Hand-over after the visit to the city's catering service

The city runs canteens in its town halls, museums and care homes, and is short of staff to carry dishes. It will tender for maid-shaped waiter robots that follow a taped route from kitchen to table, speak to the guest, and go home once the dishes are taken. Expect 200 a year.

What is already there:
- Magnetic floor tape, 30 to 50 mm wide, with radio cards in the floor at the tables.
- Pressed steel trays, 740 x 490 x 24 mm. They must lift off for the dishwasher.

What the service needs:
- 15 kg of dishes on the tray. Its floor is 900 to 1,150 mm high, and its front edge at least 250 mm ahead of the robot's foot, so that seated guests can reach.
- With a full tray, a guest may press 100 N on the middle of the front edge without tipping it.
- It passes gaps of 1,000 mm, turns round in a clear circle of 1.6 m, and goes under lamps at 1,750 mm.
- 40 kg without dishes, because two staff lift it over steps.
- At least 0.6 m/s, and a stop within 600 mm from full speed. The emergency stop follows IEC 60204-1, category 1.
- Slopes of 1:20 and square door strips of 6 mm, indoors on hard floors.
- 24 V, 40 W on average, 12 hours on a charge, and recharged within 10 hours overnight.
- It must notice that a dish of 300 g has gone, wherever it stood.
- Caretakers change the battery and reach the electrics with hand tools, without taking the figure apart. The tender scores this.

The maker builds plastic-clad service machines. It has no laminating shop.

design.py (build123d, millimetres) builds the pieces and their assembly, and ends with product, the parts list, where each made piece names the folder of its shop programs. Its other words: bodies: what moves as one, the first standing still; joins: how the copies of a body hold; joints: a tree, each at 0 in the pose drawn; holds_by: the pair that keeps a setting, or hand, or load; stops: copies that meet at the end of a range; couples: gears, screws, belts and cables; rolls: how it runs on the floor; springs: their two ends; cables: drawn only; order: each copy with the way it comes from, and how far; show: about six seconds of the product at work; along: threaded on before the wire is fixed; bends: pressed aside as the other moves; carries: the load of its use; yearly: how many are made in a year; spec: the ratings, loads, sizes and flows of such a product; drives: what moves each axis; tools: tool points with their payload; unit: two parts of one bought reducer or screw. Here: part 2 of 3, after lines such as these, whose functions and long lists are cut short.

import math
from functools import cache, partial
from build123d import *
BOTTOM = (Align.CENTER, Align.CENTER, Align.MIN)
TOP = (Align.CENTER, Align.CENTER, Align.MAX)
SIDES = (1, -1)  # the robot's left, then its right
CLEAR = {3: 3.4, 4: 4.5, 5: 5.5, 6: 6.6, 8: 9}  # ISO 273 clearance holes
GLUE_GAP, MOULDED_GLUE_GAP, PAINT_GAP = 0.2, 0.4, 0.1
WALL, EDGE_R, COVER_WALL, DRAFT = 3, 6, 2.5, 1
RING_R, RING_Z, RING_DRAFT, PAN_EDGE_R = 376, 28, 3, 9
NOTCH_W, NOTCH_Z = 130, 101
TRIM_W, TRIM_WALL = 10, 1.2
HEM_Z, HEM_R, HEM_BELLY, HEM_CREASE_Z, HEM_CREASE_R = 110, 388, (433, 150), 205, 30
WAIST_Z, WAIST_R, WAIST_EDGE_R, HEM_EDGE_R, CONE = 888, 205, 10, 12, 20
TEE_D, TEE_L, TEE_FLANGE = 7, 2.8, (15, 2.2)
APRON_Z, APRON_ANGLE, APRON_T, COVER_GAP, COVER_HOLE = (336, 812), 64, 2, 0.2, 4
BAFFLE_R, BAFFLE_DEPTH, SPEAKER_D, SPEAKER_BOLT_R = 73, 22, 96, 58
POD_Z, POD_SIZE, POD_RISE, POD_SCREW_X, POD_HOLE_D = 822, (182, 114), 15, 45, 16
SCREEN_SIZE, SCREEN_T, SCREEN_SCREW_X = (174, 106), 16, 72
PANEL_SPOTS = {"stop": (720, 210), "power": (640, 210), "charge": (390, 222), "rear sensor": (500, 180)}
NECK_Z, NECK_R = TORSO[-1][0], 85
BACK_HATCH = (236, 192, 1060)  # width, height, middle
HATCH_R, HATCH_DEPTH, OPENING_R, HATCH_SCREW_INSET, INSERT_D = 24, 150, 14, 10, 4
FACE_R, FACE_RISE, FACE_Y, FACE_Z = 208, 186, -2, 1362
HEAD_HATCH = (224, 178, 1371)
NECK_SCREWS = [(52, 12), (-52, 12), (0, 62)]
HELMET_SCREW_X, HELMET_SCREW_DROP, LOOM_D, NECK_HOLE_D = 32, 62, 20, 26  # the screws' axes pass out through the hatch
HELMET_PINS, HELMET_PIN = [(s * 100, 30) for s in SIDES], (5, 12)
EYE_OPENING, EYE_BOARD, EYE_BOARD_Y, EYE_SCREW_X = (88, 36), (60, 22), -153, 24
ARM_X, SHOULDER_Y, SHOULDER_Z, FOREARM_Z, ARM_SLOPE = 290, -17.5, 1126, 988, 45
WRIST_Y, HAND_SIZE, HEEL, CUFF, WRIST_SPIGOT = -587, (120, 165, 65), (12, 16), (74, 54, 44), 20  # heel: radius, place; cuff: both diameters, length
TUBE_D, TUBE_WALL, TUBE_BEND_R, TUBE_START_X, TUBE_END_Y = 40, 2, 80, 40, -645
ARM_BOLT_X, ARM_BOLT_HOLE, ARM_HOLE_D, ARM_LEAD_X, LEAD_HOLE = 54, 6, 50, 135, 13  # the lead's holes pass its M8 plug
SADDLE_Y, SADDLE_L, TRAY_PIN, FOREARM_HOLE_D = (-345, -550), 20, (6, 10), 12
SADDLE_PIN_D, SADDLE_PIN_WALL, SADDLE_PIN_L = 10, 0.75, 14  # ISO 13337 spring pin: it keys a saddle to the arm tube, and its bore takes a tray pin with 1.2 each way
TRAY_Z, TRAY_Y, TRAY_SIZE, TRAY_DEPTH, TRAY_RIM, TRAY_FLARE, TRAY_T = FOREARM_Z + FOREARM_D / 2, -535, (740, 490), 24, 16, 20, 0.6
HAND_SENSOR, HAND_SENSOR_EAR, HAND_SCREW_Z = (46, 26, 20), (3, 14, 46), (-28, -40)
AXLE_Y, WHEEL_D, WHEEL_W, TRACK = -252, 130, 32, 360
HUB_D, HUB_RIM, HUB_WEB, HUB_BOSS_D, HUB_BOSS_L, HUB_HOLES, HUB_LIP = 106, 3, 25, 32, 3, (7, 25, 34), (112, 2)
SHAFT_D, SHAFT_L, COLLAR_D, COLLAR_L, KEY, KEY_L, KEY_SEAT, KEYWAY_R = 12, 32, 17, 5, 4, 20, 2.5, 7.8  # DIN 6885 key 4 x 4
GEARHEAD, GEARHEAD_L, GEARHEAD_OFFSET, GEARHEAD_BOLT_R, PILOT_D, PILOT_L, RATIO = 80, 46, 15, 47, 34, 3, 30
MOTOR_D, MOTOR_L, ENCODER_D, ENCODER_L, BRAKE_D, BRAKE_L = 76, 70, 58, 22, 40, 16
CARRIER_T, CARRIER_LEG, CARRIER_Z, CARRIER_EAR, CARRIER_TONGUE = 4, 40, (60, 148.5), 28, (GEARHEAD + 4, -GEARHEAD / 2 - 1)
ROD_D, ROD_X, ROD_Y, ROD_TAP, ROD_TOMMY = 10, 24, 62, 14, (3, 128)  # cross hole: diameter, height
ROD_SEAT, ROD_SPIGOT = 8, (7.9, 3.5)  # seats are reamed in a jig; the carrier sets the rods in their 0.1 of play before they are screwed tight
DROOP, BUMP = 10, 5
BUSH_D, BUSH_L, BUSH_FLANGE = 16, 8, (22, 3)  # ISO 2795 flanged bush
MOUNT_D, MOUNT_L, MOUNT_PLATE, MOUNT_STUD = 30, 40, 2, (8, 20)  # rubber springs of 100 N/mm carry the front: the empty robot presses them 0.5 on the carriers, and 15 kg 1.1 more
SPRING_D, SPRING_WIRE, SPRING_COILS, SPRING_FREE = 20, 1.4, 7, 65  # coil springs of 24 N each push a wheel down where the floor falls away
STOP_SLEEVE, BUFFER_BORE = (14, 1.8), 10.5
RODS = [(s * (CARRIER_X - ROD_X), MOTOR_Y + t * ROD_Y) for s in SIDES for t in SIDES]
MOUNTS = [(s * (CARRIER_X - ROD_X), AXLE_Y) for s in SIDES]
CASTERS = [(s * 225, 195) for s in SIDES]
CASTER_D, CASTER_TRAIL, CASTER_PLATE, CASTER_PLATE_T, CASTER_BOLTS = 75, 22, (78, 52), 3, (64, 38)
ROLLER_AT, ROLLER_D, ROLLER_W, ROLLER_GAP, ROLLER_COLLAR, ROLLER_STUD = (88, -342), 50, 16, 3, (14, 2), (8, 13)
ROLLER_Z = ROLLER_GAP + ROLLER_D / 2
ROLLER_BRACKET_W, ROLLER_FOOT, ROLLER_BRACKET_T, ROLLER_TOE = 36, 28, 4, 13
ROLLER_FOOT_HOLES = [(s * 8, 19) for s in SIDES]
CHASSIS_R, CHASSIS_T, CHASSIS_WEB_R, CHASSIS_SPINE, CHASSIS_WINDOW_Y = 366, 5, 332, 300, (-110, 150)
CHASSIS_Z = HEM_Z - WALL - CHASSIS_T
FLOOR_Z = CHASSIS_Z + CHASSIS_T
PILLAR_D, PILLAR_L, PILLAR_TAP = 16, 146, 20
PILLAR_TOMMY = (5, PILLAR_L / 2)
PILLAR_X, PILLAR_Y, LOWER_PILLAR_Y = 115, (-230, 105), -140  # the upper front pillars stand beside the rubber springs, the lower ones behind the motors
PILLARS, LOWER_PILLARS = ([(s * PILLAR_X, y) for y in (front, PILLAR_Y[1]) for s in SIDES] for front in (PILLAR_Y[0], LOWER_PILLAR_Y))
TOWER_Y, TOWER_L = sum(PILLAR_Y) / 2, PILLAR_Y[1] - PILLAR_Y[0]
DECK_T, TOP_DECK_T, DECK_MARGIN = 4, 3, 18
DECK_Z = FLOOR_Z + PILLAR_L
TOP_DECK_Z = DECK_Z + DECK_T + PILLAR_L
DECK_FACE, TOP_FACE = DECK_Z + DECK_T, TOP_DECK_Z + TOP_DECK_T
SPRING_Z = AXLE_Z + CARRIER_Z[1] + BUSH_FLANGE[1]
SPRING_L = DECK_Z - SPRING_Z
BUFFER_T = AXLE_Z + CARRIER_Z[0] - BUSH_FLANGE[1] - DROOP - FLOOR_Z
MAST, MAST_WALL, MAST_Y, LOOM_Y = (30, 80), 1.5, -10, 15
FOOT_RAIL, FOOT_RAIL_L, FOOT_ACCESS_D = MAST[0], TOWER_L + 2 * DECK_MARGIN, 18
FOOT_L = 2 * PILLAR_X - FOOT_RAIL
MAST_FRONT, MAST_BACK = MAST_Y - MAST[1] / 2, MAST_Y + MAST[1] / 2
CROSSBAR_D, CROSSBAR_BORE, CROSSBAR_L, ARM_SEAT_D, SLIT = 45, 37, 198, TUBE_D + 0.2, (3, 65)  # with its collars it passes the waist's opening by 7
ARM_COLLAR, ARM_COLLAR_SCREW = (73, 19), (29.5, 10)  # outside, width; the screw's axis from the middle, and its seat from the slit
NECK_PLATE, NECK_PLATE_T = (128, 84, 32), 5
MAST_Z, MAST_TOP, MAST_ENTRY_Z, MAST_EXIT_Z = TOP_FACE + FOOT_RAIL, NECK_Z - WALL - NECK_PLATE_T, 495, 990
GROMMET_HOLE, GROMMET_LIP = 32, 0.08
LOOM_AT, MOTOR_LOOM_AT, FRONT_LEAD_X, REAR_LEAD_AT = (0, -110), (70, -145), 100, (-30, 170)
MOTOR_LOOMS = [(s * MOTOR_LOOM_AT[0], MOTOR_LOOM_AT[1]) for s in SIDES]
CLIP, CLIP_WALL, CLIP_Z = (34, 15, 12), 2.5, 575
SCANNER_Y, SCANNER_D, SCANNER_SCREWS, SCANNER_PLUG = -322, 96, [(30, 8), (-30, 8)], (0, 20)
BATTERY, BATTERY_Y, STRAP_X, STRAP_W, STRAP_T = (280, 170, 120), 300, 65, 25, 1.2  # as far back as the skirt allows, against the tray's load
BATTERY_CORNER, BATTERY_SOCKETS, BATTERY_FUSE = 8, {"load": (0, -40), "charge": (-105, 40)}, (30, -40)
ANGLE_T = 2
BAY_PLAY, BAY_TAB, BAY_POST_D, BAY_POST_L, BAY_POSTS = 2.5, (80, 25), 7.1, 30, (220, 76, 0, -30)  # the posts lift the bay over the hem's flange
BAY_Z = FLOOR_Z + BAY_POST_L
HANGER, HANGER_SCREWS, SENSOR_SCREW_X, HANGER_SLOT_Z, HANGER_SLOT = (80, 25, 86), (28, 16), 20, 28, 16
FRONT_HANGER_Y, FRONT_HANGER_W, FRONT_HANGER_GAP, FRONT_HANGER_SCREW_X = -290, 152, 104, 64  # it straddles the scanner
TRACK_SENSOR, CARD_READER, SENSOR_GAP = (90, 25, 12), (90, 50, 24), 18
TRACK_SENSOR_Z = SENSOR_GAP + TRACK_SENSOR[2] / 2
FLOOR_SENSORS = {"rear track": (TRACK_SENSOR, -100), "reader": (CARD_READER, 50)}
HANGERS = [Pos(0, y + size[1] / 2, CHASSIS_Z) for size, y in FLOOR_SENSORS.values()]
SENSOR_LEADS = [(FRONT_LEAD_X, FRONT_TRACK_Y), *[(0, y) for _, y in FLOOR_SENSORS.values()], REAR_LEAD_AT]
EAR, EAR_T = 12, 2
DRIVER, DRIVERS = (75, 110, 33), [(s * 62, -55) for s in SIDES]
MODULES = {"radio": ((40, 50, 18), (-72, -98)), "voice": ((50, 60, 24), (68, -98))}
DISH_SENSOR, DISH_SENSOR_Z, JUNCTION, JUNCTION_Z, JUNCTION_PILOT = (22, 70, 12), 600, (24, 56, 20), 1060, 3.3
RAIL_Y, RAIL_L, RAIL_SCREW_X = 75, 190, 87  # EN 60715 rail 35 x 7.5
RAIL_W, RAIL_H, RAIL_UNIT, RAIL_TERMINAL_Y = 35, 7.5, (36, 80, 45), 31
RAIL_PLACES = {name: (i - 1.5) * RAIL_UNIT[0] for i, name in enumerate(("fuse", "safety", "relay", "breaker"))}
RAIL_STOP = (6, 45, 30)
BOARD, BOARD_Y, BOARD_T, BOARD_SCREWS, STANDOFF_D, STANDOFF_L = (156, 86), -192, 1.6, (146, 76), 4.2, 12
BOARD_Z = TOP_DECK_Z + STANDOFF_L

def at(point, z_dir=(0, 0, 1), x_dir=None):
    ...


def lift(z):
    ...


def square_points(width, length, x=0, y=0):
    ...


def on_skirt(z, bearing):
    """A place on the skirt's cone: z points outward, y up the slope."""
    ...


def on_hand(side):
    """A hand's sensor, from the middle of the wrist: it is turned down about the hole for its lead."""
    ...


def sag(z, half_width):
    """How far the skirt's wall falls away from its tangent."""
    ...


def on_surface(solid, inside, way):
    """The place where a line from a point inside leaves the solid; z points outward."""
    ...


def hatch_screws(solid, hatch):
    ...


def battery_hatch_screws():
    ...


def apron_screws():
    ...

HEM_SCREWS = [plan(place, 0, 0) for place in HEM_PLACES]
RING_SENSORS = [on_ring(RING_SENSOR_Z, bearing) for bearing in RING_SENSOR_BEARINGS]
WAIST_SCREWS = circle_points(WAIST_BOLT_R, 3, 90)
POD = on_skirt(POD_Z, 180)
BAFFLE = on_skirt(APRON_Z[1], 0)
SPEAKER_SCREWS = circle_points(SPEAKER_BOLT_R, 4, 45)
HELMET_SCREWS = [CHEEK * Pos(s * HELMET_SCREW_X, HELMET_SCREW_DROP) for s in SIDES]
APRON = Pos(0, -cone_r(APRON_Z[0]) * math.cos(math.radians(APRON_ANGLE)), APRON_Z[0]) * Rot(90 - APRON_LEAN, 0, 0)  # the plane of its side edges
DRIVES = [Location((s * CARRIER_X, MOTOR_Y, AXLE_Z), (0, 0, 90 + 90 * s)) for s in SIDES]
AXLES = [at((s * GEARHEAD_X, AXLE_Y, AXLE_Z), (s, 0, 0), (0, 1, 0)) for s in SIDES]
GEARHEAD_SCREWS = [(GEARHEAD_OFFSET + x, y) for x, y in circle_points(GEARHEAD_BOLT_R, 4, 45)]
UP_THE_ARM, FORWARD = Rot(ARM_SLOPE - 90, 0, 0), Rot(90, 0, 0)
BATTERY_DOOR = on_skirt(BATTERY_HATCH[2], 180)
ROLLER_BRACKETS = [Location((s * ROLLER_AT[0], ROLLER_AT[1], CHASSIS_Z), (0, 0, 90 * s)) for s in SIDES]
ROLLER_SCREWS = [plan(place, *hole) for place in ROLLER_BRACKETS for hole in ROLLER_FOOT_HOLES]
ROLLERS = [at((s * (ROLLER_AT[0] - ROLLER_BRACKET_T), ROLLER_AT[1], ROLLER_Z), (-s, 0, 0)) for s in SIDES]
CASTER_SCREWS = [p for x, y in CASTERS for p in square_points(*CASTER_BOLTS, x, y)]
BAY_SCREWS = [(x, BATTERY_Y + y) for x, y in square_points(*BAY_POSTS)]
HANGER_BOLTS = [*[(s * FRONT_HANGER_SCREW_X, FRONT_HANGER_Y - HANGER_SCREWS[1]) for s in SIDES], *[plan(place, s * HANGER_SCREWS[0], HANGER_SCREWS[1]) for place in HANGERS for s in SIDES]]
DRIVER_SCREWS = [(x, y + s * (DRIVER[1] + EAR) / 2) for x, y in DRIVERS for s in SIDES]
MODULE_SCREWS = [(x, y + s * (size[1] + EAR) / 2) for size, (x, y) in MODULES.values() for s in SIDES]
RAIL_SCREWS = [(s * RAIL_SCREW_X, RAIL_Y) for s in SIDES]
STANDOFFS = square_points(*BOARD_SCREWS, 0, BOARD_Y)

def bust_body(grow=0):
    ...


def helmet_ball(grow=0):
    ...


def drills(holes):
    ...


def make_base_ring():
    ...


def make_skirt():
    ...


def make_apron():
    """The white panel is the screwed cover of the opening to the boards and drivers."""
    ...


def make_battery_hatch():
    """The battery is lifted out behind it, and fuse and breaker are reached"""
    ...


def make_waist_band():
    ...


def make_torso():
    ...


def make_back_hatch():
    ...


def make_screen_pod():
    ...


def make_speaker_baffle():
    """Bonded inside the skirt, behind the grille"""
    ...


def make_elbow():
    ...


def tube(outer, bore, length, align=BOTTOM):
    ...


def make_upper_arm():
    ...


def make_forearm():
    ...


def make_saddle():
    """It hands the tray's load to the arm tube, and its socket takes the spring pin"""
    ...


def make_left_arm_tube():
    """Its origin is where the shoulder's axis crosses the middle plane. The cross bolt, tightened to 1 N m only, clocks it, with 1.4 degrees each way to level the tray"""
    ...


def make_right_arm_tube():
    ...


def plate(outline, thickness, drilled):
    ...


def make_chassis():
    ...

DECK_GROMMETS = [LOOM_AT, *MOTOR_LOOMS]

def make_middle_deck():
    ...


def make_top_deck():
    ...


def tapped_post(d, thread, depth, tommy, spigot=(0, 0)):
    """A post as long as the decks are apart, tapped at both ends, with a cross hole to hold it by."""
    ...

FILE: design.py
def make_pillar():
    return tapped_post(PILLAR_D, 8, PILLAR_TAP, PILLAR_TOMMY)


def make_guide_rod():
    return tapped_post(ROD_D, 5, ROD_TAP, ROD_TOMMY, ROD_SPIGOT)


def neck_plate_outline():
    width, length, y = NECK_PLATE
    with BuildSketch() as outline:
        with Locations((0, y)):
            RectangleRounded(width, length, 30)
        with Locations((0, LOOM_Y)):
            Circle(LOOM_D / 2, mode=Mode.SUBTRACT)
    return outline.sketch


def make_neck_plate():
    return plate(neck_plate_outline(), NECK_PLATE_T, {5: NECK_SCREWS})


def box_tube(size, length, holes=()):
    with BuildPart() as part:
        with BuildSketch():
            RectangleRounded(*size, 2 * MAST_WALL)
            RectangleRounded(*(v - 2 * MAST_WALL for v in size), MAST_WALL, mode=Mode.SUBTRACT)
        extrude(amount=length)
        if holes:
            add(drills(holes), mode=Mode.SUBTRACT)
    return part.part


def mast_wall(side, z):
    """On the mast's back (1) or front (-1), in its own coordinates."""
    return at((0, side * MAST[1] / 2, z - MAST_Z), (0, side, 0))


MAST_HOLES = [(LOOM_D, 4, [mast_wall(-1, MAST_ENTRY_Z), mast_wall(1, MAST_EXIT_Z)]),
              (JUNCTION_PILOT, 4, [mast_wall(1, JUNCTION_Z + s * (JUNCTION[1] + EAR) / 2) for s in SIDES]),
              (CROSSBAR_D + 0.1, MAST[0] / 2 + 2, [at((0, SHOULDER_Y - MAST_Y, SHOULDER_Z - MAST_Z), (1, 0, 0))])]
FOOT_HOLES = [(6, 4, [at((s * MAST[0] / 2, 0, FOOT_L / 2), (s, 0, 0)) for s in SIDES])]  # vents
FOOT_RAIL_HOLES = [(d, 4, [at((0, s * FOOT_RAIL / 2, z), (0, s, 0)) for z in (DECK_MARGIN, DECK_MARGIN + TOWER_L)]) for d, s in ((FOOT_ACCESS_D, 1), (CLEAR[8], -1))]


def make_mast():
    return box_tube(MAST, MAST_TOP - MAST_Z, MAST_HOLES)


def make_mast_foot():
    """Lies flat between the rails; the mast's front and back stand on its webs."""
    return box_tube(MAST, FOOT_L, FOOT_HOLES)


def make_foot_rail():
    """Takes the mast's moment straight to a front and a rear pillar."""
    return box_tube((FOOT_RAIL, FOOT_RAIL), FOOT_RAIL_L, FOOT_RAIL_HOLES)


def make_crossbar():
    """Welded through the mast. Each end is bored for an arm, with a lead-in and a shoulder, and slit for its two collars."""
    half, seat = CROSSBAR_L / 2, ARM_SEAT_D / 2
    with BuildPart() as bar:
        with BuildSketch(Plane.XZ):
            end = [(CROSSBAR_BORE / 2, TUBE_START_X), (seat, TUBE_START_X), (seat, half), (CROSSBAR_D / 2, half)]
            Polygon(*[(r, -z) for r, z in end[::-1]], *end, align=None)
            chamfer([v for v in vertices() if math.isclose(abs(v.Y), half)], 0.5)
        revolve(axis=Axis.Z)
        with BuildSketch(Plane.YZ):
            with GridLocations(1, CROSSBAR_L, 1, 2):
                SlotOverall(2 * SLIT[1], SLIT[0], rotation=90)
        extrude(amount=CROSSBAR_D, mode=Mode.SUBTRACT)
        with Locations(*[at((0, 0, s * ARM_BOLT_X), (0, 1, 0)) for s in SIDES]):
            Cylinder(CLEAR[5] / 2, CROSSBAR_D, align=BOTTOM, mode=Mode.SUBTRACT)
            Cylinder(2.5, CROSSBAR_D, align=TOP, mode=Mode.SUBTRACT)
    return bar.part


def angle(width, foot, leg, t=ANGLE_T):
    """A bent angle with its heel on the x axis: the foot runs along +y, the leg along +z."""
    with BuildPart() as part:
        with BuildSketch(Plane.YZ):
            Polygon((0, 0), (foot, 0), (foot, t), (t, t), (t, leg), (0, leg), align=None)
            fillet(vertices().sort_by_distance((t, t, 0))[0], t)
            fillet(vertices().sort_by_distance((0, 0, 0))[0], 2 * t)
        extrude(amount=width / 2, both=True)
        fillet(edges().filter_by(Axis.Z).group_by(Axis.Y)[-1] + edges().filter_by(Axis.Y).group_by(Axis.Z)[-1], 2 * t)
    return part.part


ROLLER_BRACKET = (ROLLER_BRACKET_W, ROLLER_FOOT, CHASSIS_Z - ROLLER_Z + ROLLER_TOE)
FRONT_HANGER = (FRONT_HANGER_W, *HANGER[1:])


def make_roller_bracket():
    """The roller runs under the foot, whose screws stand one behind the other against the push of a threshold."""
    with BuildPart() as part:
        add(angle(*ROLLER_BRACKET, ROLLER_BRACKET_T))
        with Locations(*ROLLER_FOOT_HOLES):
            Hole(CLEAR[5] / 2)
        with Locations(lift(CHASSIS_Z - ROLLER_Z) * FORWARD):
            Hole(CLEAR[ROLLER_STUD[0]] / 2)
    return part.part


def bay_floor():
    with BuildSketch() as floor:
        RectangleRounded(*BATTERY[:2], BATTERY_CORNER)
    return floor.sketch


BAY_SIDES = [Rot(0, 0, turn) * Pos(0, -BATTERY[1 - turn // 90 % 2] / 2 - BAY_PLAY - ANGLE_T) for turn in range(0, 360, 90)]  # the heel of each tab; y points inward


def make_battery_bay():
    """A floor with a tab turned up on each side; it goes in through the battery's hatch."""
    with BuildPart() as bay:
        extrude(bay_floor(), amount=ANGLE_T)
        with Locations(*BAY_SIDES):
            add(angle(BAY_TAB[0], BAY_TAB[1], BAY_TAB[1]))
        with Locations(*square_points(*BAY_POSTS)):
            Hole(BAY_POST_D / 2)
    return bay.part


def front_hanger_cuts():
    """In its leg, with y from the heel: the scanner's gap, and the sensor's holes."""
    with BuildSketch() as cuts:
        RectangleRounded(FRONT_HANGER_GAP, 2 * (CHASSIS_Z - SENSOR_GAP - TRACK_SENSOR[2]), 2 * ANGLE_T)
        with Locations(*[(s * SENSOR_SCREW_X, CHASSIS_Z - TRACK_SENSOR_Z) for s in SIDES]):
            Circle(CLEAR[4] / 2)
    return cuts.sketch


def make_front_hanger():
    """It holds the front track sensor under the scanner."""
    with BuildPart() as part:
        add(angle(*FRONT_HANGER))
        extrude(Plane.XZ * front_hanger_cuts(), amount=-HANGER[1], mode=Mode.SUBTRACT)
        with Locations(*[(s * FRONT_HANGER_SCREW_X, HANGER_SCREWS[1]) for s in SIDES]):
            Hole(CLEAR[4] / 2)
    return part.part


def make_sensor_hanger():
    """Slots set the sensor's height over the tape."""
    with BuildPart() as part:
        add(angle(*HANGER))
        with Locations(*[(s * HANGER_SCREWS[0], HANGER_SCREWS[1]) for s in SIDES]):
            Hole(CLEAR[4] / 2)
        with BuildSketch(Plane.XZ):
            with Locations(*[(s * SENSOR_SCREW_X, CHASSIS_Z - HANGER_SLOT_Z) for s in SIDES]):
                SlotOverall(HANGER_SLOT, CLEAR[4], rotation=90)
        extrude(amount=-ANGLE_T, mode=Mode.SUBTRACT)
    return part.part


# ---- Drive unit

def carrier_web():
    """The flat of the carrier between its bends: y across, z up from the axle. The gearhead's pilot bears on the top of a slot, at one end on the left side and at the other on the right."""
    (low, high), (tongue, bottom) = CARRIER_Z, CARRIER_TONGUE
    relief = ROD_Y - (CARRIER_EAR + tongue) / 2  # between the tongue and each lower ear; it ends round, as the wheel bends the tongue there
    with BuildSketch() as web:
        with Locations((0, bottom)):
            Rectangle(tongue, high - 2 * CARRIER_T - bottom, align=(Align.CENTER, Align.MIN))
        fillet(vertices().group_by(Axis.Y)[0], 8)
        with Locations((0, (low + high) / 2)):
            Rectangle(2 * ROD_Y + CARRIER_EAR, high - low - 4 * CARRIER_T)
        with Locations(*[(s * (tongue + relief) / 2, low + 2 * CARRIER_T) for s in SIDES]):
            Circle(relief / 2, mode=Mode.SUBTRACT)
        SlotCenterToCenter(2 * GEARHEAD_OFFSET, PILOT_D + 0.6, mode=Mode.SUBTRACT)
        with PolarLocations(GEARHEAD_BOLT_R, 4, 45):
            Circle(CLEAR[5] / 2, mode=Mode.SUBTRACT)
    return web.sketch


def make_motor_carrier():
    low, high = CARRIER_Z
    with BuildPart() as carrier:
        with BuildSketch(Plane.XZ):
            with Locations((CARRIER_LEG, (low + high) / 2)):
                RectangleRounded(2 * CARRIER_LEG, high - low, 2 * CARRIER_T)
                RectangleRounded(2 * (CARRIER_LEG - CARRIER_T), high - low - 2 * CARRIER_T, CARRIER_T, mode=Mode.SUBTRACT)
                Rectangle(2 * CARRIER_LEG, high - low - 4 * CARRIER_T, mode=Mode.SUBTRACT)
            split(bisect_by=Plane.YZ.offset(CARRIER_LEG), keep=Keep.BOTTOM)
        extrude(amount=ROD_Y + CARRIER_EAR / 2, both=True)
        with Locations((0, 0, low)):
            Box(3 * CARRIER_LEG, 2 * ROD_Y - CARRIER_EAR, 6 * CARRIER_T, mode=Mode.SUBTRACT)
        fillet(edges().filter_by(Axis.Z).group_by(Axis.X)[-1], 2 * CARRIER_T)
        extrude(Plane.YZ * carrier_web(), amount=CARRIER_T)
        with Locations(*[(ROD_X, s * ROD_Y) for s in SIDES]):
            Hole(BUSH_D / 2)
    return carrier.part


def make_wheel_hub():
    length = HUB_BOSS_L + WHEEL_W
    count, hole_d, hole_r = HUB_HOLES
    lip_r, seat = HUB_LIP[0] / 2, HUB_BOSS_L + HUB_LIP[1]
    with BuildPart() as hub:
        with BuildSketch(Plane.XZ):
            Polygon((SHAFT_D / 2, 0), (HUB_BOSS_D / 2, 0), (HUB_BOSS_D / 2, HUB_BOSS_L), (lip_r, HUB_BOSS_L), (lip_r, seat), (HUB_D / 2, seat), (HUB_D / 2, length),
                    (HUB_D / 2 - HUB_RIM, length), (HUB_D / 2 - HUB_RIM, HUB_BOSS_L + HUB_WEB), (SHAFT_D / 2, HUB_BOSS_L + HUB_WEB), align=None)
            chamfer([vertices().sort_by_distance((HUB_D / 2, length, 0))[0], *vertices().group_by(Axis.Y)[0]], 0.5)
        revolve(axis=Axis.Z)
        with PolarLocations(hole_r, count):
            Hole(hole_d / 2)
        Box(KEYWAY_R, KEY, length, align=(Align.MIN, Align.CENTER, Align.MIN), mode=Mode.SUBTRACT)
    return hub.part


def make_spring():
    return tube(SPRING_D, SPRING_D - 2 * SPRING_WIRE, SPRING_L)


def make_stop_sleeve():
    return tube(STOP_SLEEVE[0], STOP_SLEEVE[0] - 2 * STOP_SLEEVE[1], SPRING_L - BUMP)


def make_buffer():
    return tube(BUSH_FLANGE[0], BUFFER_BORE, BUFFER_T)


# ---- Boards

def circuit_board(size, screws, hole):
    with BuildPart() as board:
        with BuildSketch():
            RectangleRounded(*size, 3)
            with Locations(*screws):
                Circle(hole / 2, mode=Mode.SUBTRACT)
        extrude(amount=BOARD_T)
    return board.part


def make_main_board():
    return circuit_board(BOARD, square_points(*BOARD_SCREWS), 3.2)


def make_eye_board():
    return circuit_board(EYE_BOARD, [(s * EYE_SCREW_X, 0) for s in SIDES], 2.7)


# ---- Bought units

def make_gearhead():
    with BuildPart() as case:
        with BuildSketch():
            with Locations((GEARHEAD_OFFSET, 0)):
                RectangleRounded(GEARHEAD, GEARHEAD, 6)
        extrude(amount=-GEARHEAD_L)
        Cylinder(PILOT_D / 2, PILOT_L, align=BOTTOM)
        Hole(COLLAR_D / 2 + 0.05, GEARHEAD_L - 6)
        with Locations((GEARHEAD_OFFSET, 0, -14)):
            Cylinder(32, 20, align=TOP, mode=Mode.SUBTRACT)
        with Locations((GEARHEAD_OFFSET, 0, -GEARHEAD_L)):
            Hole(4.05, 14)
        with Locations(*GEARHEAD_SCREWS):
            Hole(2.5, 12)
    return case.part


def make_output_shaft():
    with BuildPart() as shaft:
        Cylinder(SHAFT_D / 2, SHAFT_L, align=BOTTOM)
        chamfer(edges().sort_by(Axis.Z)[-1], 0.5)
        with Locations((0, 0, COLLAR_L)):
            Cylinder(COLLAR_D / 2, COLLAR_L + GEARHEAD_L - 7, align=TOP)
        with Locations((0, 0, -14.1)):
            Cylinder(10.5, 19.8, align=TOP)
        with Locations((SHAFT_D / 2 - KEY_SEAT, 0, COLLAR_L + 3)):
            Box(KEY, KEY, KEY_L, align=(Align.MIN, Align.CENTER, Align.MIN), mode=Mode.SUBTRACT)
        with Locations((0, 0, SHAFT_L)):
            Hole(2.5, 13)
    return shaft.part


def make_motor():
    with BuildPart() as motor:
        with BuildSketch():
            RectangleRounded(GEARHEAD, GEARHEAD, 6)
        extrude(amount=-8)
        Cylinder(MOTOR_D / 2, MOTOR_L, align=TOP)
        with Locations((0, 0, -MOTOR_L)):
            Cylinder(ENCODER_D / 2, ENCODER_L, align=TOP)
        chamfer(edges().sort_by(Axis.Z)[0], 3)
        with Locations((0, 0, -MOTOR_L - ENCODER_L)):
            Cylinder(BRAKE_D / 2, BRAKE_L, align=TOP)
        with Locations((MOTOR_D / 2, 0, -MOTOR_L / 2), (ENCODER_D / 2, 0, -MOTOR_L - ENCODER_L / 2)):
            Box(16, 20, 14)
        with Locations((0, 0, -10)):
            Cylinder(19, MOTOR_L - 20, align=TOP, mode=Mode.SUBTRACT)
        Hole(4.05, MOTOR_L + 10)
    return motor.part


def make_rotor():
    with BuildPart() as rotor:
        with Locations((0, 0, 26)):
            Cylinder(4, MOTOR_L + 34, align=TOP)
        with Locations((0, 0, -10.1)):
            Cylinder(18.5, MOTOR_L - 20.2, align=TOP)
    return rotor.part


def make_key():
    with BuildPart() as key:
        Box(KEY, KEY, KEY_L, align=(Align.MIN, Align.CENTER, Align.MIN))
    return key.part


def make_tyre():
    with BuildPart() as tyre:
        add(tube(WHEEL_D, HUB_D + 0.1, WHEEL_W - HUB_LIP[1]))
        fillet(edges().filter_by(GeomType.CIRCLE).group_by(SortBy.RADIUS)[-1], 5)
    return tyre.part


def make_bush():
    with BuildPart() as bush:
        Cylinder(BUSH_D / 2 + 0.02, BUSH_L - BUSH_FLANGE[1], align=TOP)
        chamfer(edges().sort_by(Axis.Z)[0], 0.4)
        Cylinder(BUSH_FLANGE[0] / 2, BUSH_FLANGE[1], align=BOTTOM)
        Hole(ROD_D / 2 + 0.04)
        chamfer(edges().filter_by(GeomType.CIRCLE).group_by(SortBy.RADIUS)[0], 0.4)
    return bush.part

def make_caster_plate():
    with BuildPart() as top:
        with BuildSketch():
            RectangleRounded(*CASTER_PLATE, 6)
            with GridLocations(*CASTER_BOLTS, 2, 2):
                Circle(CLEAR[5] / 2, mode=Mode.SUBTRACT)
        extrude(amount=-CASTER_PLATE_T)
        Cylinder(18, 9, align=TOP)
        Cylinder(5, 19, align=TOP)
    return top.part


CASTER_AXLE = (0, CASTER_TRAIL, CASTER_D / 2 - CHASSIS_Z)


def make_caster_fork():
    with BuildPart() as fork:
        with BuildSketch(Plane.YZ):
            with BuildLine():
                CenterArc((0, -24), 13, 0, 360)
                CenterArc(CASTER_AXLE[1:], 16, 0, 360)
            make_hull()
        extrude(amount=7, both=True)
        with Locations((0, 0, -9.05)):
            Cylinder(18, 14, align=TOP)
        Hole(5.05, 20)
        with Locations(at(CASTER_AXLE, (1, 0, 0))):
            Hole(4.05)
    return fork.part


def make_caster_wheel():
    with BuildPart() as twin:
        with Locations((0, 0, 16), (0, 0, -16)):
            Cylinder(CASTER_D / 2, 17.8)
        fillet(edges().filter_by(GeomType.CIRCLE), 4)
        Cylinder(4, 20)
    return twin.part


def make_mount():
    return disc(MOUNT_D, MOUNT_L - MOUNT_PLATE)


def make_mount_stud():
    with BuildPart() as stud:
        Cylinder(MOUNT_D / 2, MOUNT_PLATE, align=TOP)
        Cylinder(MOUNT_STUD[0] / 2, MOUNT_STUD[1], align=BOTTOM)
    return stud.part


def make_roller():
    with BuildPart() as wheel:
        add(tube(ROLLER_D, ROLLER_STUD[0] + 0.1, ROLLER_W - 0.2))
        fillet(edges().filter_by(GeomType.CIRCLE).group_by(SortBy.RADIUS)[-1], 3)
    return wheel.part


def make_roller_stud():
    (collar_d, collar_l), (d, length) = ROLLER_COLLAR, ROLLER_STUD
    with BuildPart() as stud:
        with Locations(lift(-length)):
            Cylinder(d / 2, length + collar_l + ROLLER_W, align=BOTTOM)
        with Locations(lift(0), lift(collar_l + ROLLER_W)):
            Cylinder(collar_d / 2, collar_l, align=BOTTOM)
        with BuildSketch(Plane.XY.offset(2 * collar_l + ROLLER_W)):
            RegularPolygon(2, 6, major_radius=False)
        extrude(amount=-4, mode=Mode.SUBTRACT)
    return stud.part


def make_scanner():
    """It hangs upside down under the chassis."""
    with BuildPart() as housing:
        Cylinder(SCANNER_D / 2, 32, align=TOP)
        fillet(edges().sort_by(Axis.Z)[0], 4)
        with Locations(SCANNER_PLUG):
            Cylinder(6, 12, align=BOTTOM)
        with Locations(*SCANNER_SCREWS):
            Hole(2.5, 10)
    return housing.part


def make_scanner_window():
    with BuildPart() as optics:
        with Locations((0, 0, -32)):
            Cone(SCANNER_D / 2 - 8, SCANNER_D / 2 - 5, 30, align=TOP)
    return optics.part


def make_scanner_cap():
    with BuildPart() as cap:
        with Locations((0, 0, -62)):
            Cylinder(SCANNER_D / 2 - 2, 8, align=TOP)
        fillet(edges().sort_by(Axis.Z)[0], 4)
    return cap.part


def floor_sensor(size):
    with BuildPart() as case:
        Box(*size, align=(Align.CENTER, Align.MAX, Align.CENTER))
        chamfer(edges().filter_by(Axis.X).group_by(Axis.Y)[0], 3)
        with Locations(*[at((s * SENSOR_SCREW_X, 0, 0), (0, 1, 0)) for s in SIDES]):
            Hole(2, 9)
    return case.part


def make_track_sensor():
    return floor_sensor(TRACK_SENSOR)


def make_card_reader():
    return floor_sensor(CARD_READER)


def make_battery():
    with BuildPart() as pack:
        Box(*BATTERY, align=BOTTOM)
        fillet(edges().filter_by(Axis.Z), BATTERY_CORNER)
        with Locations(*[(x, y, BATTERY[2]) for x, y in BATTERY_SOCKETS.values()]):
            Box(24, 16, 12)
        with Locations((*BATTERY_FUSE, BATTERY[2])):
            Cylinder(8, 12)
    return pack.part


def make_strap():
    with BuildPart() as strap:
        with BuildSketch(Plane.YZ):
            RectangleRounded(BATTERY[1] + 2 * STRAP_T, BATTERY[2] + ANGLE_T + 2 * STRAP_T, STRAP_T)
            Rectangle(BATTERY[1], BATTERY[2] + ANGLE_T, mode=Mode.SUBTRACT)
        extrude(amount=STRAP_W / 2, both=True)
    return strap.part


def module(size, sockets):
    """A cased unit with an ear at each end and sockets on top."""
    width, length, height = size
    with BuildPart() as case:
        Box(width, length + 2 * EAR, EAR_T, align=BOTTOM)
        with GridLocations(1, length + EAR, 1, 2):
            Hole(CLEAR[4] / 2)
        Box(width, length, height - 4, align=BOTTOM)
        with Locations(*sockets):
            Box(14, 9, height, align=BOTTOM)
    return case.part


DRIVER_SOCKETS = {"motor": (10, -45), "encoder": (-10, -45), "bus": (-10, -25), "supply": (10, -10), "enable": (-10, 12)}
MODULE_SOCKETS = {"radio": [(0, -15)], "voice": [(0, -18), (0, 18)]}
JUNCTION_SOCKETS = {"left": (0, 20), "right": (0, 2), "trunk": (0, -20)}


def make_driver():
    with BuildPart() as driver:
        add(module(DRIVER, DRIVER_SOCKETS.values()))
        with Locations((0, DRIVER[1] / 2 - 14, DRIVER[2] - 4)):
            with GridLocations(7, 1, 10, 1):
                Box(2, 26, 8, align=BOTTOM)
    return driver.part


def make_junction_box():
    return module(JUNCTION, JUNCTION_SOCKETS.values())


def make_radio():
    with BuildPart() as radio:
        add(module(MODULES["radio"][0], MODULE_SOCKETS["radio"]))
        with Locations((0, 14)):
            Cylinder(4, 90, align=BOTTOM)
    return radio.part


def make_voice_module():
    return module(MODULES["voice"][0], MODULE_SOCKETS["voice"])


def make_rail():
    with BuildPart() as rail:
        Box(RAIL_L, 27, RAIL_H, align=BOTTOM)
        with Locations((0, 0, RAIL_H)):
            Box(RAIL_L, RAIL_W, 1, align=TOP)
            Box(RAIL_L, 25, RAIL_H - 1, align=TOP, mode=Mode.SUBTRACT)
        with GridLocations(2 * RAIL_SCREW_X, 1, 2, 1):
            Hole(CLEAR[4] / 2)
    return rail.part


def rail_block(size):
    """A block that clips over the rail's lips."""
    width, length, height = size
    with BuildPart() as block:
        with Locations((0, 0, -4)):
            Box(width, length, height + 4, align=BOTTOM)
        Box(width, RAIL_W, 1, align=TOP, mode=Mode.SUBTRACT)
        Box(width, RAIL_W - 4, 4, align=TOP, mode=Mode.SUBTRACT)
    return block.part


def rail_unit(front):
    """A DIN 43880 housing, two modules wide."""
    width, _, height = RAIL_UNIT
    with BuildPart() as unit:
        add(rail_block(RAIL_UNIT))
        Box(width, 45, height + 18, align=BOTTOM)
        with Locations((0, 0, height + 18)):
            Box(*front, align=BOTTOM)
    return unit.part


def make_fuse_holder():
    return rail_unit((30, 34, 4))


def make_breaker():
    return rail_unit((30, 7, 12))


def make_relay():
    return rail_unit((8, 5, 1))


def make_safety_relay():
    return rail_unit((20, 10, 2))


def make_speaker():
    with BuildPart() as speaker:
        with BuildSketch():
            RectangleRounded(SPEAKER_D + 6, SPEAKER_D + 6, 12)
            with Locations(*SPEAKER_SCREWS):
                Circle(2, mode=Mode.SUBTRACT)
        extrude(amount=-2)
        Cone(25, SPEAKER_D / 2, 28, align=TOP)
        Cylinder(30, 45, align=TOP)
        Cone(14, SPEAKER_D / 2 - 4, 20, align=TOP, mode=Mode.SUBTRACT)
    return speaker.part


def make_screen():
    with BuildPart() as screen:
        with BuildSketch():
            RectangleRounded(*SCREEN_SIZE, 4)
        extrude(amount=SCREEN_T)
        with Locations((0, 0, SCREEN_T)):
            Box(154, 86, 1, mode=Mode.SUBTRACT)
        with GridLocations(2 * SCREEN_SCREW_X, 1, 2, 1):
            Hole(1.5, 7)
    return screen.part


PANEL_BARREL = 42


def panel_unit(bezel, head):
    """A 22 mm panel unit; head lists diameter and height from the bezel outward."""
    with BuildPart() as unit:
        Cylinder(11, 16, align=TOP)
        Cylinder(10, PANEL_BARREL, align=TOP)
        z = 0
        for d, height in (bezel, *head):
            with Locations((0, 0, z)):
                Cylinder(d / 2, height, align=BOTTOM)
            z += height
        fillet(edges().sort_by(Axis.Z)[-1], height / 2)
    return unit.part


def make_stop_button():
    return panel_unit((30, 8), [(20, 8), (40, 12)])


def make_power_switch():
    return panel_unit((28, 3), [(18, 2)])


def make_rear_sensor():
    return panel_unit((28, 3), [])


def make_charge_socket():
    """Its contacts are sleeves, sunk in the insulator."""
    with BuildPart() as socket:
        add(panel_unit((28, 2), []))
        Hole(8, 4)
        with PolarLocations(4, 3):
            Hole(1.25, 18)
    return socket.part


def make_charge_cap():
    with BuildPart() as cap:
        Cylinder(13, 2, align=BOTTOM)
        with Locations((0, -15, 2)):
            Box(10, 10, 1.5, align=TOP)
        Cylinder(8, 5, align=TOP)
    return cap.part


def make_dish_sensor():
    """Bonded to the mast's back, it reads the tray's moment: a dish of 300 g gives 1.2 microstrain in the middle, and 0.7 at the rear edge"""
    with BuildPart() as case:
        Box(*DISH_SENSOR, align=BOTTOM)
        chamfer(edges().group_by(Axis.Z)[-1], 2)
    return case.part


def make_hand_sensor():
    """It looks from 10 degrees up to 50 down, for what the scanner passes under: heads, table tops and seats. Its ear lies on the hand at x = 0; either long side takes the window."""
    with BuildPart() as case:
        Box(*HAND_SENSOR, align=(Align.MAX, Align.CENTER, Align.MAX))
        fillet(edges().filter_by(Axis.Y).group_by(Axis.X)[0], 3)
        Box(*HAND_SENSOR_EAR, align=(Align.MAX, Align.CENTER, Align.MAX))
        with Locations(*[at((0, 0, z), (1, 0, 0)) for z in HAND_SCREW_Z]):
            Hole(CLEAR[3] / 2)
    return case.part


def make_hand_lamp():
    with BuildPart() as lens:
        with BuildSketch(Plane.XZ.offset(HAND_SENSOR[1] / 2)):
            with Locations((0, -HAND_SENSOR[2] / 2)):
                SlotOverall(28, 11)
        extrude(amount=2)
    return lens.part


def make_arm_collar():
    (outside, width), (reach, seat) = ARM_COLLAR, ARM_COLLAR_SCREW
    with BuildPart() as collar:
        add(tube(outside, CROSSBAR_D, width, align=Align.CENTER))
        Box(outside, SLIT[0], width, align=(Align.MIN, Align.CENTER, Align.CENTER), mode=Mode.SUBTRACT)
        with Locations(at((reach, 0, 0), (0, 1, 0))):
            Cylinder(4, outside, align=TOP, mode=Mode.SUBTRACT)
            Cylinder(4.2, seat, align=BOTTOM, mode=Mode.SUBTRACT)
        with Locations(at((reach, seat, 0), (0, 1, 0))):
            Cylinder(6.7, outside, align=BOTTOM, mode=Mode.SUBTRACT)
    return collar.part


def make_hem_trim():
    """A hollow bead, stuck under the hem round the top of the base ring."""
    with BuildPart() as trim:
        with BuildSketch(Plane.XZ):
            with Locations((RING_R + 0.8, 0)):
                Rectangle(TRIM_W, HEM_Z - NOTCH_Z, align=(Align.MIN, Align.MAX))
            fillet(vertices().group_by(Axis.X)[-1].sort_by(Axis.Y)[0], TRIM_W / 2)
            offset(amount=-TRIM_WALL, mode=Mode.SUBTRACT)
        revolve(axis=Axis.Z, revolution_arc=359.9)
    return trim.part


def make_tray():
    """Bought, and left whole: two pins, stud-welded underneath, drop into the right forearm, and it lifts off for washing."""
    width, length = TRAY_SIZE

    def dish(wall):
        with BuildPart() as hollow:
            for z, inset in ((wall, TRAY_RIM + TRAY_FLARE), (TRAY_DEPTH, TRAY_RIM)):
                with BuildSketch(Plane.XY.offset(z)):
                    RectangleRounded(width - 2 * (inset + wall), length - 2 * (inset + wall), 55 - inset - wall)
            loft(ruled=True)
        return hollow.part

    with BuildPart() as tray:
        with BuildSketch(Plane.XY.offset(TRAY_DEPTH)):
            RectangleRounded(width, length, 55)
        extrude(amount=-2.5)
        with BuildSketch(Plane.XY.offset(TRAY_DEPTH - TRAY_T)):
            RectangleRounded(width - 5, length - 5, 52.5)
        extrude(amount=-2.5, mode=Mode.SUBTRACT)
        add(dish(0))
        add(dish(TRAY_T), mode=Mode.SUBTRACT)
    return tray.part


# Scarf tails: bearing from the front, elevation seen from inside the chest, lift off the shell, width
SCARF_R, SCARF_CORD, SCARF_Z, CHEST = 119, 15, 1196, (0, 0, 1050)
SCARF_TAILS = [[(4, 47, 14, 70), (11, 39, 10, 104), (17, 30, 8, 88), (22, 21, 8, 62), (27, 13, 8, 34), (30, 6, 8, 5)],
               [(180, 47, 13, 130), (180, 39, 14, 190), (180, 30, 18, 180), (180, 20, 28, 140), (180, 10, 46, 80), (180, 1, 72, 8)],
               [(112, 47, 16, 30), (115, 39, 24, 40), (117, 30, 16, 30), (119, 20, 10, 44), (120, 10, 9, 54), (120, 0, 9, 26)],
               [(52, 47, 18, 30), (46, 42, 20, 46), (42, 37, 20, 40), (39, 32, 18, 12)]]


def make_scarf():
    def tail(rows):
        places = [on_surface(bust_body(), CHEST, (Rot(0, 0, bearing) * Rot(-rise, 0, 0) * Pos(0, -1, 0)).position) * Pos(0, 0, lift) for bearing, rise, lift, _ in rows]
        with BuildPart() as cloth:
            for i, place in enumerate(places):
                along = (places[min(i + 1, len(places) - 1)].position - places[max(i - 1, 0)].position).normalized()
                with BuildSketch(Plane(place.position, along.cross(Plane(place).z_dir), along)):
                    Ellipse(rows[i][3] / 2, min(5, rows[i][3] / 3))
            loft()
        return cloth.part

    with BuildPart() as scarf:
        with Locations(Pos(0, FACE_Y, SCARF_Z) * Rot(0, 0, 200)):
            Torus(SCARF_R, SCARF_CORD)
        with Locations(Rot(0, 0, 80) * Pos(0, -SCARF_R - 22, SCARF_Z + 1)):
            Sphere(19)
        for rows in SCARF_TAILS:
            add(tail(rows))
    return scarf.part


# ---- Standard parts

def screw(d, length, head_d, head_h, domed):
    with BuildPart() as part:
        Cylinder(head_d / 2, head_h, align=BOTTOM)
        chamfer(edges().sort_by(Axis.Z)[-1], head_h * (0.6 if domed else 0.1))
        Cylinder(d / 2, length, align=TOP)
        with BuildSketch(Plane.XY.offset(head_h)):
            RegularPolygon(d * (0.3 if domed else 0.4), 6, major_radius=False)
        extrude(amount=-head_h / 2, mode=Mode.SUBTRACT)
    return part.part


def cap_screw(d, length):
    return screw(d, length, {5: 8.5, 8: 13}[d], d, False)


def button_screw(d, length):
    return screw(d, length, 1.9 * d, 0.55 * d, True)


def tapping_screw(d, length):
    return screw(d, length, 1.9 * d, 0.7 * d, True)


def nut(d, flats, height):
    with BuildPart() as part:
        with BuildSketch():
            RegularPolygon(flats / 2, 6, major_radius=False)
            Circle(d / 2, mode=Mode.SUBTRACT)
        extrude(amount=height)
    return part.part


def disc(d, height, align=BOTTOM):
    with BuildPart() as part:
        Cylinder(d / 2, height, align=align)
    return part.part


def make_tray_pin():
    d, length = TRAY_PIN
    with BuildPart() as pin:
        Cylinder(d / 2, length, align=TOP)
        chamfer(edges().sort_by(Axis.Z)[0], 0.5)
        Cylinder(d / 2 + 0.75, 0.8, align=TOP)
    return pin.part


def make_tee_nut():
    """Its knurled barrel is pressed into the wall from inside; the flange takes the screw's pull."""
    with BuildPart() as part:
        Cylinder(TEE_FLANGE[0] / 2, TEE_FLANGE[1], align=BOTTOM)
        Cylinder(TEE_D / 2, TEE_L, align=TOP)
        chamfer(edges().sort_by(Axis.Z)[0], 0.3)
        Hole(2.5)
    return part.part


def grommet(hole, thickness):
    """Both lips are tapered, to be pushed through the hole."""
    radius, lip, height = hole / 2, GROMMET_LIP * hole, 2
    with BuildPart() as part:
        Cylinder(radius, thickness, align=BOTTOM)
        with Locations(lift(thickness), Rot(180, 0, 0)):
            Cone(radius + lip, radius, height, align=BOTTOM)
        Hole(radius - 2.5)
    return part.part


def make_cable_clip():
    width, length, height = CLIP
    with BuildPart() as clip:
        with BuildSketch(Plane.XZ):
            with Locations((0, height / 2)):
                RectangleRounded(width, height, 1)
                RectangleRounded(width - 2 * CLIP_WALL, height - 2 * CLIP_WALL, 1, mode=Mode.SUBTRACT)
        extrude(amount=length / 2, both=True)
    return clip.part


# ---- Assembly

FLIP = Rot(180, 0, 0)
MOTOR_PLACE = Pos(GEARHEAD_OFFSET, 0, -GEARHEAD_L)
SCANNER = Pos(0, SCANNER_Y, CHASSIS_Z)
SENSORS = [Pos(0, FRONT_HANGER_Y - ANGLE_T, TRACK_SENSOR_Z), *[place * lift(SENSOR_GAP + size[2] / 2 - CHASSIS_Z) for place, (size, _) in zip(HANGERS, FLOOR_SENSORS.values())]]
PANELS = {name: on_skirt(*spot) for name, spot in PANEL_SPOTS.items()}
HATCH_SCREWS = hatch_screws(bust_body(), BACK_HATCH) + hatch_screws(helmet_ball(), HEAD_HATCH) + battery_hatch_screws()
INSERTS = HATCH_SCREWS + apron_screws()
SCREEN = POD * lift(POD_RISE - SCREEN_T + 4)
SPEAKER = BAFFLE * lift(-BAFFLE_DEPTH)
RAIL_UNITS = {name: Pos(x, RAIL_Y, DECK_FACE + RAIL_H) for name, x in RAIL_PLACES.items()}
BATTERY_PLACE = Pos(0, BATTERY_Y, BAY_Z)
CROSSBAR = at((0, SHOULDER_Y, SHOULDER_Z), (1, 0, 0), (0, 0, -1))
ARM_COLLARS = [CROSSBAR * lift(s * ((CROSSBAR_L - ARM_COLLAR[1]) / 2 - i * (ARM_COLLAR[1] + 1))) for i in (1, 0) for s in SIDES]  # the inner pair, then the outer
JUNCTION_BOX = at((0, MAST_BACK, JUNCTION_Z), (0, 1, 0), (-1, 0, 0))
HAND_SENSORS = [Pos(s * ARM_X, WRIST_Y, FOREARM_Z) * on_hand(s) for s in SIDES]
PANEL_NUT_R = 15.6
RING_NUTS = [place * lift(-WALL - PAINT_GAP - PANEL_NUT_R ** 2 / (2 * RING_R)) * FLIP for place in RING_SENSORS]
WASHER_T, WIDE_WASHER_T, END_WASHER_T, ARM_GROMMET_T = 1, 1.2, 3, 4
HUB_SEAT = COLLAR_L + HUB_BOSS_L + HUB_WEB


def above(points, z):
    return [Pos(x, y, z) for x, y in points]


def below(points, z):
    return [Pos(x, y, z) * FLIP for x, y in points]


if __name__ == "__main__":
    m3x6, m3x8, m4x6, m4x8, m5x8, m5x12, m5x16 = (button_screw(*size) for size in ((3, 6), (3, 8), (4, 6), (4, 8), (5, 8), (5, 12), (5, 16)))
    m8x20, m8x25, m5x45, hub_screw = cap_screw(8, 20), cap_screw(8, 25), cap_screw(5, 45), cap_screw(5, 12)
    eye_screw, pod_screw, speaker_screw, box_screw = tapping_screw(2.2, 6.5), tapping_screw(2.9, 9.5), tapping_screw(3.5, 9.5), tapping_screw(4.2, 9.5)
    washer, wide_washer, end_washer, panel_nut = tube(10, 5.3, WASHER_T), tube(15, 5.3, WIDE_WASHER_T), tube(20, 5.3, END_WASHER_T), nut(22, 27, 4)
    stud, insert, standoff = disc(8, 30, TOP), tube(INSERT_D, 3, 4, TOP), tube(STANDOFF_D, 3, STANDOFF_L)
    tee_nut, tray_pin, helmet_pin, cable_clip, rail_stop = make_tee_nut(), make_tray_pin(), disc(*HELMET_PIN), make_cable_clip(), rail_block(RAIL_STOP)
    lead_grommet, deck_grommet, mast_grommet, arm_grommet = (grommet(*size) for size in ((LOOM_D, CHASSIS_T), (GROMMET_HOLE, DECK_T), (LOOM_D, MAST_WALL), (LEAD_HOLE, ARM_GROMMET_T)))
    chassis_grommet, bay_post, m8_nut = grommet(GROMMET_HOLE, CHASSIS_T), tube(BAY_POST_D, 5, BAY_POST_L), nut(8, 13, 6.8)
    saddle_pin = tube(SADDLE_PIN_D + 0.04, SADDLE_PIN_D - 2 * SADDLE_PIN_WALL, SADDLE_PIN_L, TOP)
    mount, mount_stud, roller, roller_stud, rear_sensor = make_mount(), make_mount_stud(), make_roller(), make_roller_stud(), make_rear_sensor()
    caster_plate, caster_fork, caster_wheel = make_caster_plate(), make_caster_fork(), make_caster_wheel()
    carrier, gearhead, motor, rotor, shaft, key = make_motor_carrier(), make_gearhead(), make_motor(), make_rotor(), make_output_shaft(), make_key()
    hub, tyre, bush, rod, spring, stop_sleeve, buffer = make_wheel_hub(), make_tyre(), make_bush(), make_guide_rod(), make_spring(), make_stop_sleeve(), make_buffer()
    pillar, hanger, track_sensor, strap, driver = make_pillar(), make_sensor_hanger(), make_track_sensor(), make_strap(), make_driver()
    elbow, upper_arm, forearm, saddle, arm_collar = make_elbow(), make_upper_arm(), make_forearm(), make_saddle(), make_arm_collar()
    eye_board, hand_sensor, hand_lamp, roller_bracket, foot_rail = make_eye_board(), make_hand_sensor(), make_hand_lamp(), make_roller_bracket(), make_foot_rail()
    shell_screws = above(WAIST_SCREWS, WAIST_Z + WALL) + [place * lift(WALL) for place in HELMET_SCREWS]
    neck_screws = above(NECK_SCREWS, NECK_Z + WALL)
    rod_screws, hem_screws = below(RODS, CHASSIS_Z) + above(RODS, DECK_FACE), below(HEM_SCREWS, CHASSIS_Z)

    assembly = Compound(children=[
        lift(CHASSIS_Z) * make_chassis(),  # Chassis-1
        *[place * caster_plate for place in above(CASTERS, CHASSIS_Z)],  # Caster plate
        *[place * caster_fork for place in above(CASTERS, CHASSIS_Z)],  # Caster fork
        *[place * at(CASTER_AXLE, (1, 0, 0)) * caster_wheel for place in above(CASTERS, CHASSIS_Z)],  # Caster wheel
        *[place * m5x8 for place in below(CASTER_SCREWS, CHASSIS_Z - CASTER_PLATE_T)],  # Caster screw
        *[place * Rot(0, 180, 0) * roller_bracket for place in ROLLER_BRACKETS],  # Roller bracket
        *[place * m5x8 for place in below(ROLLER_SCREWS, CHASSIS_Z - ROLLER_BRACKET_T)],  # Bracket screw
        *[place * roller_stud for place in ROLLERS],  # Roller stud
        *[place * lift(ROLLER_COLLAR[1] + 0.1) * roller for place in ROLLERS],  # Roller
        *[place * lift(-ROLLER_BRACKET_T) * FLIP * m8_nut for place in ROLLERS],  # Roller nut
        Pos(0, FRONT_HANGER_Y, CHASSIS_Z) * FLIP * make_front_hanger(),  # Front hanger-1
        *[place * Rot(0, 180, 0) * hanger for place in HANGERS],  # Sensor hanger
        *[place * m4x6 for place in below(HANGER_BOLTS, CHASSIS_Z - ANGLE_T)],  # Hanger screw
        *[place * track_sensor for place in SENSORS[:2]],  # Track sensor
        SENSORS[2] * make_card_reader(),  # Card reader-1
        *[place * at((s * SENSOR_SCREW_X, ANGLE_T, 0), (0, 1, 0)) * m4x8 for place in SENSORS for s in SIDES],  # Sensor screw
        SCANNER * make_scanner(),  # Scanner-1
        SCANNER * make_scanner_window(),  # Scanner window-1
        SCANNER * make_scanner_cap(),  # Scanner cap-1
        *[SCANNER * place * m5x12 for place in above(SCANNER_SCREWS, CHASSIS_T)],  # Scanner screw
        *[place * carrier for place in DRIVES],  # Motor carrier
        *[place * Pos(ROD_X, -s * ROD_Y, z) * turn * bush for z, turn in zip(CARRIER_Z, (FLIP, Location())) for place in DRIVES for s in SIDES],  # Bush
        *[place * gearhead for place in AXLES],  # Gearhead
        *[place * MOTOR_PLACE * motor for place in AXLES],  # Motor
        *[place * MOTOR_PLACE * rotor for place in AXLES],  # Rotor
        *[place * shaft for place in AXLES],  # Output shaft
        *[place * hole * m5x12 for place in AXLES for hole in above(GEARHEAD_SCREWS, CARRIER_T)],  # Gearhead screw
        *[place * Pos(SHAFT_D / 2 - KEY_SEAT, 0, COLLAR_L + 3) * key for place in AXLES],  # Key
        *[place * lift(COLLAR_L) * hub for place in AXLES],  # Wheel hub
        *[place * lift(COLLAR_L + HUB_BOSS_L + HUB_LIP[1]) * tyre for place in AXLES],  # Tyre
        *[place * lift(HUB_SEAT) * end_washer for place in AXLES],  # End washer
        *[place * lift(HUB_SEAT + END_WASHER_T) * hub_screw for place in AXLES],  # End screw
        *[place * rod for place in above(RODS, FLOOR_Z)],  # Guide rod
        *[place * end_washer for place in rod_screws],  # Rod washer
        *[place * lift(END_WASHER_T) * m5x16 for place in rod_screws[:4]],  # Rod foot screw
        *[place * lift(END_WASHER_T) * m5x16 for place in rod_screws[4:]],  # Rod head screw
        *[place * buffer for place in above(RODS, FLOOR_Z)],  # Buffer
        *[place * stop_sleeve for place in above(RODS, SPRING_Z)],  # Stop sleeve
        *[place * spring for place in above(RODS, SPRING_Z)],  # Spring
        *[place * mount for place in above(MOUNTS, DECK_Z - MOUNT_L)],  # Rubber spring
        *[place * mount_stud for place in above(MOUNTS, DECK_Z)],  # Rubber spring stud
        *[place * m8_nut for place in above(MOUNTS, DECK_FACE)],  # Rubber spring nut
        BATTERY_PLACE * make_battery(),  # Battery-1
        BATTERY_PLACE * lift(-ANGLE_T) * make_battery_bay(),  # Battery bay-1
        *[place * bay_post for place in below(BAY_SCREWS, BAY_Z)],  # Bay post
        *[place * m5x12 for place in below(BAY_SCREWS, CHASSIS_Z)],  # Bay screw
        *[BATTERY_PLACE * Pos(s * STRAP_X, 0, (BATTERY[2] - ANGLE_T) / 2) * strap for s in SIDES],  # Battery strap
        *[place * pillar for place in above(LOWER_PILLARS, FLOOR_Z) + above(PILLARS, DECK_FACE)],  # Pillar
        *[place * m8x20 for place in below(LOWER_PILLARS, CHASSIS_Z) + above(PILLARS, TOP_FACE + MAST_WALL) + below(PILLARS[:2], DECK_Z) + above(LOWER_PILLARS[:2], DECK_FACE)],  # Pillar screw
        *[place * stud for place in above(PILLARS[2:], DECK_Z + DECK_T / 2 + 15)],  # Pillar stud
        lift(DECK_Z) * make_middle_deck(),  # Middle deck-1
        Pos(*LOOM_AT, TOP_DECK_Z) * grommet(GROMMET_HOLE, TOP_DECK_T),  # Plate grommet-1
        *[place * lead_grommet for place in above(SENSOR_LEADS, CHASSIS_Z)],  # Lead grommet
        *[place * chassis_grommet for place in above(MOTOR_LOOMS, CHASSIS_Z)],  # Chassis grommet
        *[place * deck_grommet for place in above(DECK_GROMMETS, DECK_Z)],  # Deck grommet
        *[place * driver for place in above(DRIVERS, DECK_FACE)],  # Servo driver
        *[place * m4x6 for place in above(DRIVER_SCREWS, DECK_FACE + EAR_T) + above(RAIL_SCREWS, DECK_FACE + 1)],  # Deck screw
        Pos(0, RAIL_Y, DECK_FACE) * make_rail(),  # Rail-1
        RAIL_UNITS["fuse"] * make_fuse_holder(),  # Fuse holder-1
        RAIL_UNITS["breaker"] * make_breaker(),  # Breaker-1
        RAIL_UNITS["relay"] * make_relay(),  # Drive relay-1
        RAIL_UNITS["safety"] * make_safety_relay(),  # Safety relay-1
        *[Pos(s * (len(RAIL_UNITS) * RAIL_UNIT[0] + RAIL_STOP[0]) / 2, RAIL_Y, DECK_FACE + RAIL_H) * rail_stop for s in SIDES],  # Rail stop
        lift(TOP_DECK_Z) * make_top_deck(),  # Top deck-1
        *[place * standoff for place in above(STANDOFFS, TOP_DECK_Z)],  # Standoff
        Pos(0, BOARD_Y, BOARD_Z) * make_main_board(),  # Main board-1
        *[place * m3x6 for place in above(STANDOFFS, BOARD_Z + BOARD_T)],  # Board screw
        Pos(*MODULES["radio"][1], TOP_FACE) * make_radio(),  # Radio-1
        Pos(*MODULES["voice"][1], TOP_FACE) * make_voice_module(),  # Voice module-1
        *[place * m4x6 for place in above(MODULE_SCREWS, TOP_FACE + EAR_T)],  # Module screw

        at((-FOOT_L / 2, MAST_Y, TOP_FACE + FOOT_RAIL / 2), (1, 0, 0), (0, 0, -1)) * make_mast_foot(),  # Mast foot-1
        *[at((s * PILLAR_X, PILLAR_Y[0] - DECK_MARGIN, TOP_FACE + FOOT_RAIL / 2), (0, 1, 0), (-1, 0, 0)) * foot_rail for s in SIDES],  # Foot rail
        Pos(0, MAST_Y, MAST_Z) * make_mast(),  # Mast-1
        CROSSBAR * make_crossbar(),  # Crossbar-1
        lift(MAST_TOP) * make_neck_plate(),  # Neck plate-1
        *[at((0, y, z), (0, s, 0)) * mast_grommet for y, z, s in ((MAST_FRONT, MAST_ENTRY_Z, 1), (MAST_BACK, MAST_EXIT_Z, -1))],  # Mast grommet
        Pos(0, LOOM_Y, MAST_TOP) * grommet(LOOM_D, NECK_PLATE_T),  # Neck grommet-1
        *[at((s * MAST[0] / 2, MAST_Y, CLIP_Z), (s, 0, 0), (0, 1, 0)) * cable_clip for s in SIDES],  # Cable clip
        at((0, MAST_BACK, DISH_SENSOR_Z), (0, 1, 0), (-1, 0, 0)) * make_dish_sensor(),  # Dish sensor-1
        JUNCTION_BOX * make_junction_box(),  # Junction box-1
        *[JUNCTION_BOX * Pos(0, s * (JUNCTION[1] + EAR) / 2, EAR_T) * box_screw for s in SIDES],  # Junction screw
        lift(HEM_Z) * make_base_ring(),  # Base ring-1
        Location() * make_skirt(),  # Skirt-1
        Location((0, 0, HEM_Z), (0, 0, 90)) * make_hem_trim(),  # Hem trim-1
        APRON * make_apron(),  # Apron-1
        *[place * lift(COVER_GAP + APRON_T) * m3x6 for place in apron_screws()],  # Apron screw
        BATTERY_DOOR * make_battery_hatch(),  # Battery hatch-1
        BAFFLE * make_speaker_baffle(),  # Speaker baffle-1
        SPEAKER * make_speaker(),  # Speaker-1
        *[SPEAKER * place * speaker_screw for place in below(SPEAKER_SCREWS, -2)],  # Speaker screw
        POD * make_screen_pod(),  # Screen pod-1
        SCREEN * make_screen(),  # Touch screen-1
        *[SCREEN * Pos(s * SCREEN_SCREW_X, 0, -COVER_WALL) * FLIP * m3x8 for s in SIDES],  # Screen screw
        *[POD * Pos(s * POD_SCREW_X, 0, -WALL - sag(POD_Z, POD_SCREW_X + 3.1)) * FLIP * pod_screw for s in SIDES],  # Pod screw
        PANELS["stop"] * make_stop_button(),  # Stop button-1
        PANELS["power"] * make_power_switch(),  # Power switch-1
        PANELS["charge"] * make_charge_socket(),  # Charge socket-1
        PANELS["charge"] * lift(2) * make_charge_cap(),  # Charge cap-1
        PANELS["rear sensor"] * rear_sensor,  # Rear sensor-1
        *[place * lift(COVER_GAP) * rear_sensor for place in RING_SENSORS],  # Ring sensor
        *[on_skirt(z, bearing) * lift(-WALL - sag(z, PANEL_NUT_R)) * FLIP * panel_nut for z, bearing in PANEL_SPOTS.values()],  # Panel nut
        *[place * panel_nut for place in RING_NUTS],  # Panel nut
        *[place * tee_nut for place in below(WAIST_SCREWS, WAIST_Z - WALL) + [place * lift(-WALL) * FLIP for place in HELMET_SCREWS] + above(HEM_SCREWS, HEM_Z + WALL)],  # Tee nut
        *[place * wide_washer for place in hem_screws],  # Wide washer
        *[place * lift(WIDE_WASHER_T) * m5x16 for place in hem_screws],  # Hem screw
        *[place * washer for place in shell_screws + neck_screws],  # Shell washer
        *[place * lift(WASHER_T) * m5x12 for place in shell_screws],  # Shell screw
        *[place * lift(WASHER_T) * m5x12 for place in neck_screws],  # Neck screw
        Location() * make_waist_band(),  # Waist band-1
        Location() * make_torso(),  # Torso-1
        Location() * make_back_hatch(),  # Back hatch-1
        *[place * lift(-0.05) * insert for place in INSERTS],  # Hatch insert
        *[place * lift(COVER_GAP + COVER_WALL) * m3x6 for place in HATCH_SCREWS],  # Hatch screw
        Pos(0, SHOULDER_Y, SHOULDER_Z) * make_left_arm_tube(),  # Left arm tube-1
        Pos(0, SHOULDER_Y, SHOULDER_Z) * make_right_arm_tube(),  # Right arm tube-1
